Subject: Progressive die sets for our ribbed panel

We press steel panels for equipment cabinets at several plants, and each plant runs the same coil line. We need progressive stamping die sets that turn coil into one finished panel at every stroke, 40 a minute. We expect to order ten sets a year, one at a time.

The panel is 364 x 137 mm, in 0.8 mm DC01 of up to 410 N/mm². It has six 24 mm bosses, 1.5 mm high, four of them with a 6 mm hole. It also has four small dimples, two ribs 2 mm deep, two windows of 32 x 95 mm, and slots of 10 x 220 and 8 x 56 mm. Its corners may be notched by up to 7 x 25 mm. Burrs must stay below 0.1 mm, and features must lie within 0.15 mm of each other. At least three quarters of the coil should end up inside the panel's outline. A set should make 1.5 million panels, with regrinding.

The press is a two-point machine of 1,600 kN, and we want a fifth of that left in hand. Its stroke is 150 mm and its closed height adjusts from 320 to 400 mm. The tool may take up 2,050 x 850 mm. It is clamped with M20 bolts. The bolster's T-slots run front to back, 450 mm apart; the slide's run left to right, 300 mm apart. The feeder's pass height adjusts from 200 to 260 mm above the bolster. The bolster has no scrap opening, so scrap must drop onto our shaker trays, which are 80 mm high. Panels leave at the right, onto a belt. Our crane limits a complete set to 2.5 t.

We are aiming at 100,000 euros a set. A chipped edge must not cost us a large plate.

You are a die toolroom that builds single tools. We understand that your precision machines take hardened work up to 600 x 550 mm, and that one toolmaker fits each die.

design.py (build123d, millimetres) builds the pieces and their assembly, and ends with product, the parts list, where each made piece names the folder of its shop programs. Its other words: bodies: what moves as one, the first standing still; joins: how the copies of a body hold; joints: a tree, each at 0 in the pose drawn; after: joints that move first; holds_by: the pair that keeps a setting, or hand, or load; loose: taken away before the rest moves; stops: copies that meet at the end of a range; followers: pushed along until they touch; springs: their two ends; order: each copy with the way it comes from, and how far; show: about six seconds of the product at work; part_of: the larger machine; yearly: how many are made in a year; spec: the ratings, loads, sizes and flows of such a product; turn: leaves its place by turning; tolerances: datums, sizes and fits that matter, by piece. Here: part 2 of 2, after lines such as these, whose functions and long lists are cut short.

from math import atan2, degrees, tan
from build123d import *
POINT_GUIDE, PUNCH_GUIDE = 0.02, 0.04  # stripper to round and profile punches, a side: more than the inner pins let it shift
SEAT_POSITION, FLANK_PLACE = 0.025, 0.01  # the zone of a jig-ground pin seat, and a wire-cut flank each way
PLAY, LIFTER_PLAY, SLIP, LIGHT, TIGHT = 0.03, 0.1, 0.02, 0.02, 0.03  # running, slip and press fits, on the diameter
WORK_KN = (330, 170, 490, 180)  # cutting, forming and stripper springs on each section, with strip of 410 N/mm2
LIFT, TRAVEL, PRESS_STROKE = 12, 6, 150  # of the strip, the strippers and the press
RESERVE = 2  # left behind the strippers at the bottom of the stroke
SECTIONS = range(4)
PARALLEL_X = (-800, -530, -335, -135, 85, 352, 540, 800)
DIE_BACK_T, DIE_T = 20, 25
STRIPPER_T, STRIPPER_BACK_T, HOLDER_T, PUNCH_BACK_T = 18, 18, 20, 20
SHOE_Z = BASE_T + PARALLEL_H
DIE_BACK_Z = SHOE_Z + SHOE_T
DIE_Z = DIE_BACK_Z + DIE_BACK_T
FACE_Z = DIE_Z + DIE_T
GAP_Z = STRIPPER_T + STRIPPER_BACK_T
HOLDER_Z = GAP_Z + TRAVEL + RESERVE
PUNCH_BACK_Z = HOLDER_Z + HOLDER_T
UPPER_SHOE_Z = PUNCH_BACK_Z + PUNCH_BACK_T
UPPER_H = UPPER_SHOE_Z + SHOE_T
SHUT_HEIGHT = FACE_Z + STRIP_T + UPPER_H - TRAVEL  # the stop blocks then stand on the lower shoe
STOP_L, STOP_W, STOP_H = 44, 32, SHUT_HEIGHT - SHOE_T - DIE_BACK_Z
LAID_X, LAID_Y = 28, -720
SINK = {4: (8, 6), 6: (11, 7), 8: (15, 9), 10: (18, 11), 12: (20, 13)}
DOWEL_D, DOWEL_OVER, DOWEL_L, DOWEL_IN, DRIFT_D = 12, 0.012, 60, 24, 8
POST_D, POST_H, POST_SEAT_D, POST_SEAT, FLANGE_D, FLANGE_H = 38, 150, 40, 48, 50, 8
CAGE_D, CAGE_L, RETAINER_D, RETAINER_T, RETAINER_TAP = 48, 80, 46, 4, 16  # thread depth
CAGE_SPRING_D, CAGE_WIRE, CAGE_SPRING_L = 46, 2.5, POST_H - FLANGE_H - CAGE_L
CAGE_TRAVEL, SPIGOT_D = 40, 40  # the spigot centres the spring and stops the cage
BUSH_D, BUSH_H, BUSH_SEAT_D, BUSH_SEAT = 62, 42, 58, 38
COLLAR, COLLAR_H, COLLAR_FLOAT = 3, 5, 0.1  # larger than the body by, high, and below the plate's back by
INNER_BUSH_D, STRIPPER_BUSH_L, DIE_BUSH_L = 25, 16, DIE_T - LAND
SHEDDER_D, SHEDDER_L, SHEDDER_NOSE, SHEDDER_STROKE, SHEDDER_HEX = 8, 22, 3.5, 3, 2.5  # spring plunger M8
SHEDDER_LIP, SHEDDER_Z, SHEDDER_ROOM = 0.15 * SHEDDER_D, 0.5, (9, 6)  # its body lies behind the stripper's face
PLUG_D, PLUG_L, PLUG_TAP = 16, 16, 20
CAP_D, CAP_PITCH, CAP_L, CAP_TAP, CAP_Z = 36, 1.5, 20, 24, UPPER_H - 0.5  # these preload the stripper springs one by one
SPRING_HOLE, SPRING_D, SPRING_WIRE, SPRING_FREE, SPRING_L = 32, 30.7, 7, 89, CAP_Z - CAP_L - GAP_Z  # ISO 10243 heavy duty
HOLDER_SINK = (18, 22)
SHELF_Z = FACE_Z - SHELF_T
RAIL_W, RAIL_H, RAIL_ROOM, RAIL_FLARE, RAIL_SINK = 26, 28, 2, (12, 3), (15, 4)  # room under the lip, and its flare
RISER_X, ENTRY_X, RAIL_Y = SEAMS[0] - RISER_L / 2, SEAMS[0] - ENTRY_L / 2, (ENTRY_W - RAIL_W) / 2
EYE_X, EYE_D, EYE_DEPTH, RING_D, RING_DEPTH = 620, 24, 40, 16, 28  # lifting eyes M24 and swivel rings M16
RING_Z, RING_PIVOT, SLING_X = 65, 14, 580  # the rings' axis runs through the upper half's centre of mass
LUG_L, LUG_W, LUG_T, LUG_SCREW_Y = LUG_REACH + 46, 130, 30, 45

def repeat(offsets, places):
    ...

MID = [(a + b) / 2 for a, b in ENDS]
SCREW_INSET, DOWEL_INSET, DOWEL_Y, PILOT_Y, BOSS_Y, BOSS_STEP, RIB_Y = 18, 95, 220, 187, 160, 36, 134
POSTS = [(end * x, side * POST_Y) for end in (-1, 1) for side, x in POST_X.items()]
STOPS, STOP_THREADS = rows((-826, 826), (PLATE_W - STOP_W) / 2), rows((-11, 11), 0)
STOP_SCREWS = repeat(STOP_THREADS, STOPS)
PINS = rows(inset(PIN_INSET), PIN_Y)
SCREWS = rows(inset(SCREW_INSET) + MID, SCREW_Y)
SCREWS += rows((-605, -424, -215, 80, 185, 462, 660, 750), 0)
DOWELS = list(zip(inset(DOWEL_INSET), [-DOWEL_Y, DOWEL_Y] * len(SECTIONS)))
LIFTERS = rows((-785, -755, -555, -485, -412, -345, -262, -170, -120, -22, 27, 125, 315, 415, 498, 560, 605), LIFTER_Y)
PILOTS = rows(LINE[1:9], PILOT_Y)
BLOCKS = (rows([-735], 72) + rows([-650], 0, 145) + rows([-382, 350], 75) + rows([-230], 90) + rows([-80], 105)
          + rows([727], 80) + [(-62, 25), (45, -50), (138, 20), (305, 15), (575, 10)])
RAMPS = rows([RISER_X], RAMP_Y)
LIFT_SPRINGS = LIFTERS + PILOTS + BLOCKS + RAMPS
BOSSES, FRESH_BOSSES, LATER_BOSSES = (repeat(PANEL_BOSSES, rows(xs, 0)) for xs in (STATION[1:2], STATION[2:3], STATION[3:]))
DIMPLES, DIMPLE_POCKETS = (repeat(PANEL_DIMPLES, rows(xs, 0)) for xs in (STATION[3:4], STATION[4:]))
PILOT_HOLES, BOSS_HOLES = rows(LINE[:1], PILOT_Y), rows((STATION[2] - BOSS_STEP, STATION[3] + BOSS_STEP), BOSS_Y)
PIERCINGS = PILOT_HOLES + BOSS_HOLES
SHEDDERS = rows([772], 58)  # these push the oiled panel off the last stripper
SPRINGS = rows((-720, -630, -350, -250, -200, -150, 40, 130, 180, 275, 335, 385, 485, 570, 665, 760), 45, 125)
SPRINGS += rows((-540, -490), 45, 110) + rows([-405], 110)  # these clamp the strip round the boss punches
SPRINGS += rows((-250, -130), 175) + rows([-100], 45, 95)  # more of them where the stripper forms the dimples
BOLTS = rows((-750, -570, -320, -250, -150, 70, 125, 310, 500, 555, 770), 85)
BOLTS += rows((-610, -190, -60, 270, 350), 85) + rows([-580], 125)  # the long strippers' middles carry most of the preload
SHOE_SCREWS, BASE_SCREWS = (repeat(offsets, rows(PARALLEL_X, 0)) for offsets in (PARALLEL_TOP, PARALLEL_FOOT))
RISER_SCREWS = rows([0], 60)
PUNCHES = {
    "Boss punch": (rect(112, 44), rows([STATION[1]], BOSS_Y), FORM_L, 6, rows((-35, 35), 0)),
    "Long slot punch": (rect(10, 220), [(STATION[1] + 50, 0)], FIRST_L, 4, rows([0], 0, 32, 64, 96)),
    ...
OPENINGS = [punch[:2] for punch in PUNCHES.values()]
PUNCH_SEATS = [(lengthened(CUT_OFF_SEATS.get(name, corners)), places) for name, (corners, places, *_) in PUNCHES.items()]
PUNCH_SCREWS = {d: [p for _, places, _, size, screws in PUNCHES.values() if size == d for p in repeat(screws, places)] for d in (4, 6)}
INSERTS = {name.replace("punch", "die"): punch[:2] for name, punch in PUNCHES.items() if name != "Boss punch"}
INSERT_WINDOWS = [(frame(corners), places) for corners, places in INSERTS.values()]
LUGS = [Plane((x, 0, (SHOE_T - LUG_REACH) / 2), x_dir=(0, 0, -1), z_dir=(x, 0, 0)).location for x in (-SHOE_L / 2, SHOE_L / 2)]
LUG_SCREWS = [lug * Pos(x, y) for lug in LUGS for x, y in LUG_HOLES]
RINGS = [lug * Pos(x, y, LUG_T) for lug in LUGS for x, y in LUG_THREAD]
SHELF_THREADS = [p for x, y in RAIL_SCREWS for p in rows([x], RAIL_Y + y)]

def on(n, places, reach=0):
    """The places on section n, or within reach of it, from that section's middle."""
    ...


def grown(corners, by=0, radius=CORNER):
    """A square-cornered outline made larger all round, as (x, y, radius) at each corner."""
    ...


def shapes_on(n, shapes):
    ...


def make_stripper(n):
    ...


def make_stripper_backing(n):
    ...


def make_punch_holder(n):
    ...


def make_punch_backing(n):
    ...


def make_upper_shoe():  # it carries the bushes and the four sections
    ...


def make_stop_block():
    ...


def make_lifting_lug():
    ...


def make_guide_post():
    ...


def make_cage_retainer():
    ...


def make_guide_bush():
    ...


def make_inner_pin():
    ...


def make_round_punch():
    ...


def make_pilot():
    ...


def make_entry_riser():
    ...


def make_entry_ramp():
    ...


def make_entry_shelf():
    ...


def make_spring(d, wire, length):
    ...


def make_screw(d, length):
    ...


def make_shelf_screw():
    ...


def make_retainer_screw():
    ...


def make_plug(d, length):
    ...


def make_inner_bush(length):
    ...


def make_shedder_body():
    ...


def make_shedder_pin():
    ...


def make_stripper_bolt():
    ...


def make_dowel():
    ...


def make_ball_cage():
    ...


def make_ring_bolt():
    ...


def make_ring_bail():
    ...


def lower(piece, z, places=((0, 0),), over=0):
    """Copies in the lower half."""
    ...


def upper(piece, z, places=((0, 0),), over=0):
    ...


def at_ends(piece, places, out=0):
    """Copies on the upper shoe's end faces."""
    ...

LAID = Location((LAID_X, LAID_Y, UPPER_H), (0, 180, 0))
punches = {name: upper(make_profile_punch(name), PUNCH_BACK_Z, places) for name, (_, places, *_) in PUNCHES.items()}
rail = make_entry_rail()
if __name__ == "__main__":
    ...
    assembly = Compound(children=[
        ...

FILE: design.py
        *lower(make_plug(PLUG_D, PLUG_L), SHOE_Z, LIFT_SPRINGS, 180),  # Spring plug
        *lower(make_guide_post(), DIE_BACK_Z, POSTS),  # Guide post
        *lower(make_spring(CAGE_SPRING_D, CAGE_WIRE, CAGE_SPRING_L), DIE_BACK_Z + FLANGE_H, POSTS),  # Cage spring
        *lower(make_ball_cage(), DIE_BACK_Z + POST_H - CAGE_L, POSTS),  # Ball cage
        *lower(make_cage_retainer(), DIE_BACK_Z + POST_H, POSTS),  # Cage retainer
        *lower(make_retainer_screw(), DIE_BACK_Z + POST_H + RETAINER_T, POSTS),  # Retainer screw
        Pos(RISER_X, 0, DIE_BACK_Z) * make_entry_riser(),  # Entry riser-1
        *lower(make_entry_ramp(), SHELF_Z, RAMPS),  # Entry ramp
        Pos(ENTRY_X, 0, SHELF_Z) * make_entry_shelf(),  # Entry shelf-1
        *lower(make_shelf_screw(), FACE_Z, repeat(RISER_SCREWS, [(RISER_X, 0)])),  # Shelf screw
        Location((ENTRY_X, -RAIL_Y, FACE_Z), (0, 0, 180)) * rail,  # Entry rail-1
        Pos(ENTRY_X, RAIL_Y, FACE_Z) * rail,  # Entry rail-2
        *lower(make_screw(8, 35), FACE_Z + RAIL_H - RAIL_SINK[1], repeat(SHELF_THREADS, [(ENTRY_X, 0)])),  # Rail screw
        LAID * Pos(0, 0, UPPER_SHOE_Z) * make_upper_shoe(),  # Upper shoe-1
        *upper(make_guide_bush(), UPPER_SHOE_Z, POSTS),  # Guide bush
        LAID * Pos(MID[0], 0, PUNCH_BACK_Z) * make_punch_backing(0),  # Punch backing 1-1
        LAID * Pos(MID[1], 0, PUNCH_BACK_Z) * make_punch_backing(1),  # Punch backing 2-1
        LAID * Pos(MID[2], 0, PUNCH_BACK_Z) * make_punch_backing(2),  # Punch backing 3-1
        LAID * Pos(MID[3], 0, PUNCH_BACK_Z) * make_punch_backing(3),  # Punch backing 4-1
        LAID * Pos(MID[0], 0, HOLDER_Z) * make_punch_holder(0),  # Punch holder 1-1
        LAID * Pos(MID[1], 0, HOLDER_Z) * make_punch_holder(1),  # Punch holder 2-1
        LAID * Pos(MID[2], 0, HOLDER_Z) * make_punch_holder(2),  # Punch holder 3-1
        LAID * Pos(MID[3], 0, HOLDER_Z) * make_punch_holder(3),  # Punch holder 4-1
        LAID * Pos(MID[0], 0, STRIPPER_T) * make_stripper_backing(0),  # Stripper backing 1-1
        LAID * Pos(MID[1], 0, STRIPPER_T) * make_stripper_backing(1),  # Stripper backing 2-1
        LAID * Pos(MID[2], 0, STRIPPER_T) * make_stripper_backing(2),  # Stripper backing 3-1
        LAID * Pos(MID[3], 0, STRIPPER_T) * make_stripper_backing(3),  # Stripper backing 4-1
        LAID * Pos(MID[0], 0, 0) * make_stripper(0),  # Stripper 1-1
        LAID * Pos(MID[1], 0, 0) * make_stripper(1),  # Stripper 2-1
        LAID * Pos(MID[2], 0, 0) * make_stripper(2),  # Stripper 3-1
        LAID * Pos(MID[3], 0, 0) * make_stripper(3),  # Stripper 4-1
        *upper(make_screw(10, 60), UPPER_H - HOLDER_SINK[1], SCREWS),  # Holder screw
        *upper(make_dowel(), UPPER_SHOE_Z + DOWEL_IN, DOWELS, 180),  # Holder dowel
        *upper(make_inner_pin(), PUNCH_BACK_Z, PINS, 180),  # Inner pin
        *upper(make_round_punch(), PUNCH_BACK_Z, PIERCINGS, 180),  # Round punch
        *punches["Boss punch"],  # Boss punch
        *punches["Long slot punch"],  # Long slot punch
        *punches["Short slot punch"],  # Short slot punch
        *punches["Rib punch"],  # Rib punch
        *punches["Window punch"],  # Window punch
        *punches["Edge punch"],  # Edge punch
        *punches["Parting punch"],  # Parting punch
        *punches["Rear cut-off punch"],  # Rear cut-off punch
        *punches["Front cut-off punch"],  # Front cut-off punch
        *upper(make_screw(4, 25), UPPER_SHOE_Z - SINK[4][1], PUNCH_SCREWS[4]),  # Punch screw
        *upper(make_screw(6, 25), UPPER_SHOE_Z - SINK[6][1], PUNCH_SCREWS[6]),  # Large punch screw
        *upper(make_inner_bush(STRIPPER_BUSH_L), STRIPPER_T, PINS, 180),  # Stripper bush
        *upper(make_shedder_body(), SHEDDER_Z, SHEDDERS, 180),  # Shedder body
        *upper(make_shedder_pin(), SHEDDER_Z, SHEDDERS, 180),  # Shedder pin
        *upper(make_pilot(), STRIPPER_T, PILOTS, 180),  # Pilot
        *upper(make_screw(8, 20), GAP_Z - SINK[8][1], SCREWS),  # Stripper screw
        *upper(make_spring(SPRING_D, SPRING_WIRE, SPRING_L), GAP_Z, SPRINGS),  # Stripper spring
        *upper(make_stripper_bolt(), GAP_Z, BOLTS),  # Stripper bolt
        *upper(make_plug(CAP_D, CAP_L), CAP_Z, SPRINGS),  # Stripper plug
        *upper(make_stop_block(), UPPER_SHOE_Z - STOP_H, STOPS),  # Stop block
        *upper(make_screw(10, 60), UPPER_H - SINK[10][1], STOP_SCREWS),  # Stop block screw
        *at_ends(make_lifting_lug(), LUGS),  # Lifting lug
        *at_ends(make_screw(12, 40), LUG_SCREWS, LUG_T - SINK[12][1]),  # Lug screw
        *at_ends(make_ring_bolt(), RINGS),  # Hoist ring bolt
        *at_ends(make_ring_bail(), RINGS),  # Hoist ring bail
    ])


def named(name, places, n=None):
    """The copies of a piece, or those of them on section n."""
    return [f"{name}-{k}" for k, place in enumerate(places, 1) if n is None or on(n, [place])]


def plate(name, n):
    return f"{name} {n + 1}-1"


def made(material, finish, *names):
    return {name: {"folder": name.lower().replace(" ", "_").replace("-", "_"), "material": material, "finish": finish} for name in names}


def four(*names):
    return [f"{name} {n + 1}" for name in names for n in SECTIONS]


def put(way, *lots):
    """One step for each lot of copies, from above (1) or below (-1)."""
    return [{"put": [lot] if isinstance(lot, str) else lot, "from": [0, 0, way], "travel": 220} for lot in lots if lot]


def laid(x, y, z):
    return list((LAID * Pos(x, y, z)).position)


def flanks(shapes, by, z):
    """The places of the flat sides of wire-cut outlines."""
    outlines = [(grown(corners, by), places) for corners, places in shapes]
    return [{"at": [x + (a[0] + b[0]) / 2, y + (a[1] + b[1]) / 2, z], "place": FLANK_PLACE}
            for outline, places in outlines for x, y in places for a, b in zip(outline, outline[1:] + outline[:1])]


def guided(n, back, z, shapes, by):
    """The tolerances of a plate on the inner pins, from its back and two opposite pin seats."""
    seats = [[x, y, z] for x, y in on(n, PINS)]
    return {"general": "ISO 2768-mK", "datums": [[0, DOWEL_Y, back], seats[0], seats[-1]],
            "features": [{"at": p, "size": "H6", "position": SEAT_POSITION} for p in seats] + flanks(shapes_on(n, shapes), by, z)}


LIFTER_KINDS = {"guide lifters": ("Guide lifter", LIFTERS), "pilot lifters": ("Pilot lifter", PILOTS),
                "block lifters": ("Block lifter", BLOCKS)}
SPRUNG = {**{body: (named(*kind), kind[1]) for body, kind in LIFTER_KINDS.items()},
          **{f"entry ramp {k}": ([f"Entry ramp-{k}"], [p]) for k, p in enumerate(RAMPS, 1)}}
IN_DIE_PLATES = {"Die bush": PINS, "Boss button": BOSSES, "Dimple button": DIMPLES, "Die button": PILOT_HOLES,
                 "Boss die button": BOSS_HOLES, **{name: places for name, (_, places) in INSERTS.items()}}
PRESSED_IN = [[copy for kind in IN_DIE_PLATES.items() for copy in named(*kind, n)] for n in SECTIONS]
HOISTED, SHUT = 750, SHUT_HEIGHT - 2 * RING_Z  # how far the rings have risen
ENGAGED = POST_H + BUSH_H - STOP_H  # the part of the stroke for which the bushes are on the cages
STROKE = [{"move": {"ram.slide": SHUT + rise, "cages": min(0, rise - ENGAGED) / 2}, "seconds": 0.35}
          for rise in (ENGAGED, 0, ENGAGED, PRESS_STROKE)]
HOIST_RING = {"bought": "side-pull swivel lifting ring M16, 1.5 t", "material": "alloy steel", "finish": "zinc steel"}
INNER_BUSH = {"material": "bronze with graphite plugs", "finish": "bronze"}
SHEDDER = {"bought": "spring plunger M8 x 22, pin, socket, steel, 10 to 38 N"}
DOWEL = {"bought": "hardened dowel pin 12 m6 x 60, steel, ISO 8734", "material": "hardened steel, 60 HRC",
         "finish": "ground steel", "grams": 53}

product = {
    "name": "Progressive stamping die set",
    "yearly": 10,
    "part_of": "stamping press",
    "pieces": {
        **made("mild steel S235", "#f7961e paint", "Lower shoe", "Parallel"),  # their ground faces stay bare
        **made("mild steel S235", "ground steel", "Base plate", "Upper shoe", "Entry riser"),
        **made("mild steel S235", "steel", "Entry shelf", "Lifting lug"),
        **made("tool steel D2", "ground steel", *four("Die plate", "Stripper"), *PUNCHES, *INSERTS, "Round punch",
               "Boss button", "Dimple button", "Die button", "Boss die button"),
        **made("tool steel O1", "ground steel", *four("Die backing", "Punch backing"), "Guide lifter", "Pilot lifter", "Pilot", "Entry rail"),
        **made("alloy steel 42CrMo4", "ground steel", *four("Punch holder", "Stripper backing"), "Block lifter", "Entry ramp"),
        **made("bearing steel 100Cr6", "ground steel", "Guide post", "Guide bush", "Inner pin"),
        **made("steel C45", "steel", "Cage retainer"),
        **made("steel C45", "ground steel", "Stop block"),
        **made("spring steel", "blackened steel", "Lifter spring", "Cage spring"),
        "Base screw": {"bought": "ISO4762 M12x35 12.9"},
        "Shoe screw": {"bought": "ISO4762 M12x60 12.9"},
        "Die screw": {"bought": "ISO4762 M10x50 12.9"},
        "Shelf screw": {"bought": "ISO10642 M10x60"},
        "Holder screw": {"bought": "ISO4762 M10x60 12.9"},
        "Rail screw": {"bought": "ISO4762 M8x35 12.9"},
        "Stripper screw": {"bought": "ISO4762 M8x20 12.9 with locking patch"},
        "Stop block screw": {"bought": "ISO4762 M10x60 12.9"},
        "Lug screw": {"bought": "ISO4762 M12x40 12.9"},
        "Punch screw": {"bought": "ISO4762 M4x25 12.9 with locking patch"},
        "Large punch screw": {"bought": "ISO4762 M6x25 12.9 with locking patch"},
        "Retainer screw": {"bought": "ISO7380 M8x16 with locking patch"},
        "Spring plug": {"bought": "ISO4026 M16x16 with locking patch"},
        "Stripper plug": {"bought": "die spring screw plug M36 x 1.5, 20 long, with locking patch", "material": "steel C45",
                          "finish": "blackened steel", "grams": 135,
                          "threads": [{"male": True, "d": CAP_D, "pitch": CAP_PITCH, "from": [0, 0, 0], "to": [0, 0, -CAP_L]}]},
        "Die bush": {"bought": "self-lubricating die guide bush with collar 20 x 25 m5 x 22", **INNER_BUSH, "grams": 36},
        "Stripper bush": {"bought": "self-lubricating die guide bush with collar 20 x 25 m5 x 16", **INNER_BUSH, "grams": 28},
        "Shedder body": {**SHEDDER, "material": "mild steel", "finish": "blackened steel", "grams": 5.38,
                         "threads": [{"male": True, "d": SHEDDER_D, "pitch": 1.25, "from": [0, 0, -SHEDDER_L], "to": [0, 0, 0]}]},
        "Shedder pin": {**SHEDDER, "material": "hardened steel", "finish": "hardened steel", "grams": 0.533},
        "Die dowel": DOWEL,
        "Holder dowel": DOWEL,
        "Ball cage": {"bought": "die set ball cage 38 x 48 x 80, steel balls 5", "material": "aluminium", "finish": "aluminium", "grams": 140},
        "Stripper spring": {"bought": f"die spring heavy duty, hole 32, rod 16, {SPRING_FREE} long, 141 N/mm",
                            "material": "spring steel", "finish": "red", "grams": 176},
        # Matched for length in sets, and put in with medium threadlocker at 30 Nm
        "Stripper bolt": {"bought": "shoulder screw 12 x 60, M10, ISO 7379, 12.9", "material": "alloy steel 12.9",
                          "finish": "blackened steel", "grams": 76,
                          "threads": [{"male": True, "d": 10, "pitch": 1.5, "from": [0, 0, -3], "to": [0, 0, -16]}]},
        "Hoist ring bolt": {**HOIST_RING, "grams": 132,
                            "threads": [{"male": True, "d": RING_D, "pitch": 2, "from": [0, 0, 0], "to": [0, 0, -24]}]},
        "Hoist ring bail": {**HOIST_RING, "grams": 453},
    },
    "bodies": {
        "lower half": ["Base plate-1"],
        "hook": named("Hoist ring bail", RINGS),  # the rings come off before the press's slide takes the upper shoe
        "upper half": ["Upper shoe-1", *(f"{name}-1" for name in four("Punch backing", "Punch holder")),
                       *named("Guide bush", POSTS), *named("Holder screw", SCREWS), *named("Holder dowel", DOWELS),
                       *named("Inner pin", PINS), *named("Round punch", PIERCINGS),
                       *named("Punch screw", PUNCH_SCREWS[4]), *named("Large punch screw", PUNCH_SCREWS[6]),
                       *(copy for name in PUNCHES for copy in named(name, PUNCHES[name][1])),
                       *named("Stripper spring", SPRINGS), *named("Stripper plug", SPRINGS),
                       *named("Stop block", STOPS), *named("Stop block screw", STOP_SCREWS),
                       *named("Lifting lug", LUGS), *named("Lug screw", LUG_SCREWS), *named("Hoist ring bolt", RINGS)],
        **{f"stripper {n + 1}": [plate("Stripper", n), plate("Stripper backing", n), *named("Pilot", PILOTS, n),
                                 *named("Stripper bush", PINS, n), *named("Shedder body", SHEDDERS, n),
                                 *named("Stripper screw", SCREWS, n), *named("Stripper bolt", BOLTS, n)] for n in SECTIONS},
        **{f"shedder {k}": [copy] for k, copy in enumerate(named("Shedder pin", SHEDDERS), 1)},
        # Each lifter and cage moves by itself, on its own spring
        **{body: copies for body, (copies, _) in SPRUNG.items()},
        "cages": named("Ball cage", POSTS),
    },
    "joins": [
        *([copy, "Lower shoe-1", "press"] for copy in named("Guide post", POSTS) + named("Die dowel", DOWELS)),
        *([copy, "Upper shoe-1", "press"] for copy in named("Guide bush", POSTS) + named("Holder dowel", DOWELS)),
        *([copy, plate("Punch holder", n), "press"] for n in SECTIONS for copy in named("Inner pin", PINS, n)),
        *([copy, plate("Stripper", n), "press"] for n in SECTIONS for copy in named("Stripper bush", PINS, n)),
        *([copy, plate("Die plate", n), "press"] for n in SECTIONS for copy in PRESSED_IN[n]),
    ],
    "joints": [
        {"name": "ram", "type": "turn-slide", "on": "lower half", "moves": "hook", "at": [LAID_X / 2, LAID_Y / 2, 0], "axis": [0, 0, 1],
         "range": {"slide": [0, HOISTED], "turn": [0, 180]}, "loose": True, "after": {"ram.slide": HOISTED}},
        # Under a spreader beam the half hangs balanced in its rings
        {"name": "turn over", "type": "hinge", "on": "hook", "moves": "upper half", "at": [LAID_X, LAID_Y, RING_Z],
         "axis": [1, 0, 0], "after": {"ram.slide": HOISTED}, "holds_by": "hand"},
        *({"name": f"stripper {n + 1}", "type": "slide", "on": "upper half", "moves": f"stripper {n + 1}",
           "at": laid(MID[n], 0, 0), "axis": [0, 0, 1], "range": [-TRAVEL - RESERVE, 0]} for n in SECTIONS),
        *({"name": f"shedder {k}", "type": "slide", "on": "stripper 4", "moves": f"shedder {k}", "at": laid(*p, 0), "axis": [0, 0, 1],
           "range": [-SHEDDER_STROKE, 0]} for k, p in enumerate(SHEDDERS, 1)),
        *({"name": body, "type": "slide", "on": "lower half", "moves": body, "at": [*places[0], DIE_Z], "axis": [0, 0, 1],
           "range": [COLLAR_H - DIE_BACK_T, 0]} for body, (_, places) in SPRUNG.items()),
        {"name": "cages", "type": "slide", "on": "lower half", "moves": "cages", "at": [*POSTS[0], FACE_Z], "axis": [0, 0, 1],
         "range": [-CAGE_TRAVEL, 0]},
    ],
    "stops": [
        *({"joint": f"stripper {n + 1}", "at": 0, "between": [named("Stripper bolt", BOLTS, n)[0], "Upper shoe-1"]} for n in SECTIONS),
        *({"joint": f"stripper {n + 1}", "at": -TRAVEL - RESERVE, "between": [plate("Stripper backing", n), plate("Punch holder", n)]}
          for n in SECTIONS),
        *({"joint": body, "at": at, "between": [f"{name}-1", other]} for body, (name, _) in LIFTER_KINDS.items()
          for at, other in ((0, "Die plate 1-1"), (COLLAR_H - DIE_BACK_T, "Lower shoe-1"))),
        *({"joint": f"entry ramp {k}", "at": at, "between": [copy, other]} for k, copy in enumerate(named("Entry ramp", RAMPS), 1)
          for at, other in ((0, "Entry shelf-1"), (COLLAR_H - DIE_BACK_T, "Lower shoe-1"))),
        {"joint": "cages", "at": 0, "between": ["Ball cage-1", "Cage retainer-1"]},
        {"joint": "cages", "at": -CAGE_TRAVEL, "between": ["Ball cage-1", "Guide post-1"]},
    ],
    "followers": [  # at work the strip lies between the strippers and the die plates, pilot lifters and block lifters
        *({"joint": f"stripper {n + 1}", "between": [plate("Stripper", n), plate("Die plate", n)], "toward": 1} for n in SECTIONS),
        *({"joint": body, "between": [f"{name}-1", "Stripper 1-1"], "toward": 1} for body, (name, _) in LIFTER_KINDS.items()),
        *({"joint": f"shedder {k}", "between": [copy, "Die plate 4-1"], "toward": 1}
          for k, copy in enumerate(named("Shedder pin", SHEDDERS), 1)),
    ],
    "springs": [
        *({"copy": f"Lifter spring-{LIFT_SPRINGS.index(p) + 1}", "from": ["lower half", [*p, SHOE_Z + PLUG_L]],
           "to": [body, [*p, DIE_Z - COLLAR_H]]} for body, (_, places) in SPRUNG.items() for p in places),
        *({"copy": f"Cage spring-{k}", "from": ["lower half", [*p, DIE_BACK_Z + FLANGE_H]],
           "to": ["cages", [*p, DIE_BACK_Z + POST_H - CAGE_L]]} for k, p in enumerate(POSTS, 1)),
        *({"copy": f"Stripper spring-{k}", "from": ["upper half", laid(*p, GAP_Z + SPRING_L)],
           "to": [f"stripper {n + 1}", laid(*p, GAP_Z)]} for k, p in enumerate(SPRINGS, 1) for n in SECTIONS if on(n, [p])),
    ],
    "order": [  # the lifters stand in the backings, without springs, while each die plate is lowered over them on its eye bolts
        *({"group": f"die set {n + 1}", "steps": put(-1, plate("Die plate", n), PRESSED_IN[n])} for n in SECTIONS),
        *put(1, "Lower shoe-1", named("Guide post", POSTS), named("Die dowel", DOWELS), *(plate("Die backing", n) for n in SECTIONS),
             *(named(*kind) for kind in LIFTER_KINDS.values()), *four("@die set"), named("Die screw", SCREWS)),
        *put(1, "Entry riser-1", named("Entry ramp", RAMPS), "Entry shelf-1", named("Shelf screw", RISER_SCREWS),
             ["Entry rail-1", "Entry rail-2"], named("Rail screw", SHELF_THREADS)),
        *put(-1, named("Lifter spring", LIFT_SPRINGS), named("Spring plug", LIFT_SPRINGS), named("Parallel", PARALLEL_X)),
        *put(1, named("Shoe screw", SHOE_SCREWS)),
        *put(-1, "Base plate-1", named("Base screw", BASE_SCREWS)),
        *put(1, *(named(name, POSTS) for name in ("Cage spring", "Ball cage", "Cage retainer", "Retainer screw"))),
        *({"group": f"punch set {n + 1}", "steps": put(
            -1, plate("Punch holder", n), named("Inner pin", PINS, n), named("Round punch", PIERCINGS, n),
            [copy for name in PUNCHES for copy in named(name, PUNCHES[name][1], n)],
            plate("Punch backing", n), named("Punch screw", PUNCH_SCREWS[4], n),
            named("Large punch screw", PUNCH_SCREWS[6], n))} for n in SECTIONS),
        *({"group": f"stripper set {n + 1}", "steps": put(
            -1, plate("Stripper", n), named("Stripper bush", PINS, n), named("Pilot", PILOTS, n),
            *map(list, zip(named("Shedder body", SHEDDERS, n), named("Shedder pin", SHEDDERS, n))),
            plate("Stripper backing", n), named("Stripper screw", SCREWS, n))} for n in SECTIONS),
        {"group": "upper", "steps": [
            *put(1, "Upper shoe-1", named("Guide bush", POSTS), named("Holder dowel", DOWELS), *four("@punch set")),
            *put(-1, named("Holder screw", SCREWS)),
            *put(1, *four("@stripper set"), named("Stop block", STOPS)),
            *put(-1, named("Stripper bolt", BOLTS), named("Stop block screw", STOP_SCREWS),
                 named("Stripper spring", SPRINGS), named("Stripper plug", SPRINGS)),
            *({"put": lot, "from": [way, 0, 0], "travel": 100} for k, way in ((1, 1), (2, -1)) for lot in (
                [f"Lifting lug-{k}"], [f"Lug screw-{2 * k - 1}", f"Lug screw-{2 * k}"],
                [f"Hoist ring bolt-{k}", f"Hoist ring bail-{k}"]))]},
        *put(1, "@upper"),
    ],
    "show": [{"move": {"ram.slide": HOISTED}, "seconds": 0.8},
             {"move": {"ram.turn": 180, "turn over": 180}, "seconds": 1.8},
             {"move": {"ram.slide": SHUT + PRESS_STROKE}, "seconds": 0.8}, *STROKE, *STROKE],
    "tolerances": {
        **{f"Punch holder {n + 1}": guided(n, HOLDER_T, HOLDER_T / 2, PUNCH_SEATS, SLIP / 2) for n in SECTIONS},
        **{f"Stripper {n + 1}": guided(n, STRIPPER_T, STRIPPER_T / 2, OPENINGS, PUNCH_GUIDE) for n in SECTIONS},
        **{f"Die plate {n + 1}": guided(n, 0, DIE_T / 2, INSERT_WINDOWS, 0) for n in SECTIONS},
        **{name: {"general": "ISO 2768-mK", "features": flanks([(corners, [(0, 0)])], 0, -HOLDER_T / 2)}
           for name, (corners, *_) in PUNCHES.items()},
    },
    "spec": {"grams": 2000000,
             "mates": [["Lower shoe-1", "M24"], ["Upper shoe-1", "M16"], ["Base plate-1", "M16"], ["Die plate 1-1", "M8"],  # for lifting
                       ["Die plate 2-1", "M8x1"]],
             "loads": [{"on": plate("Die plate", n), "newtons": 1000 * WORK_KN[n], "way": [0, 0, -1]} for n in SECTIONS]},
}
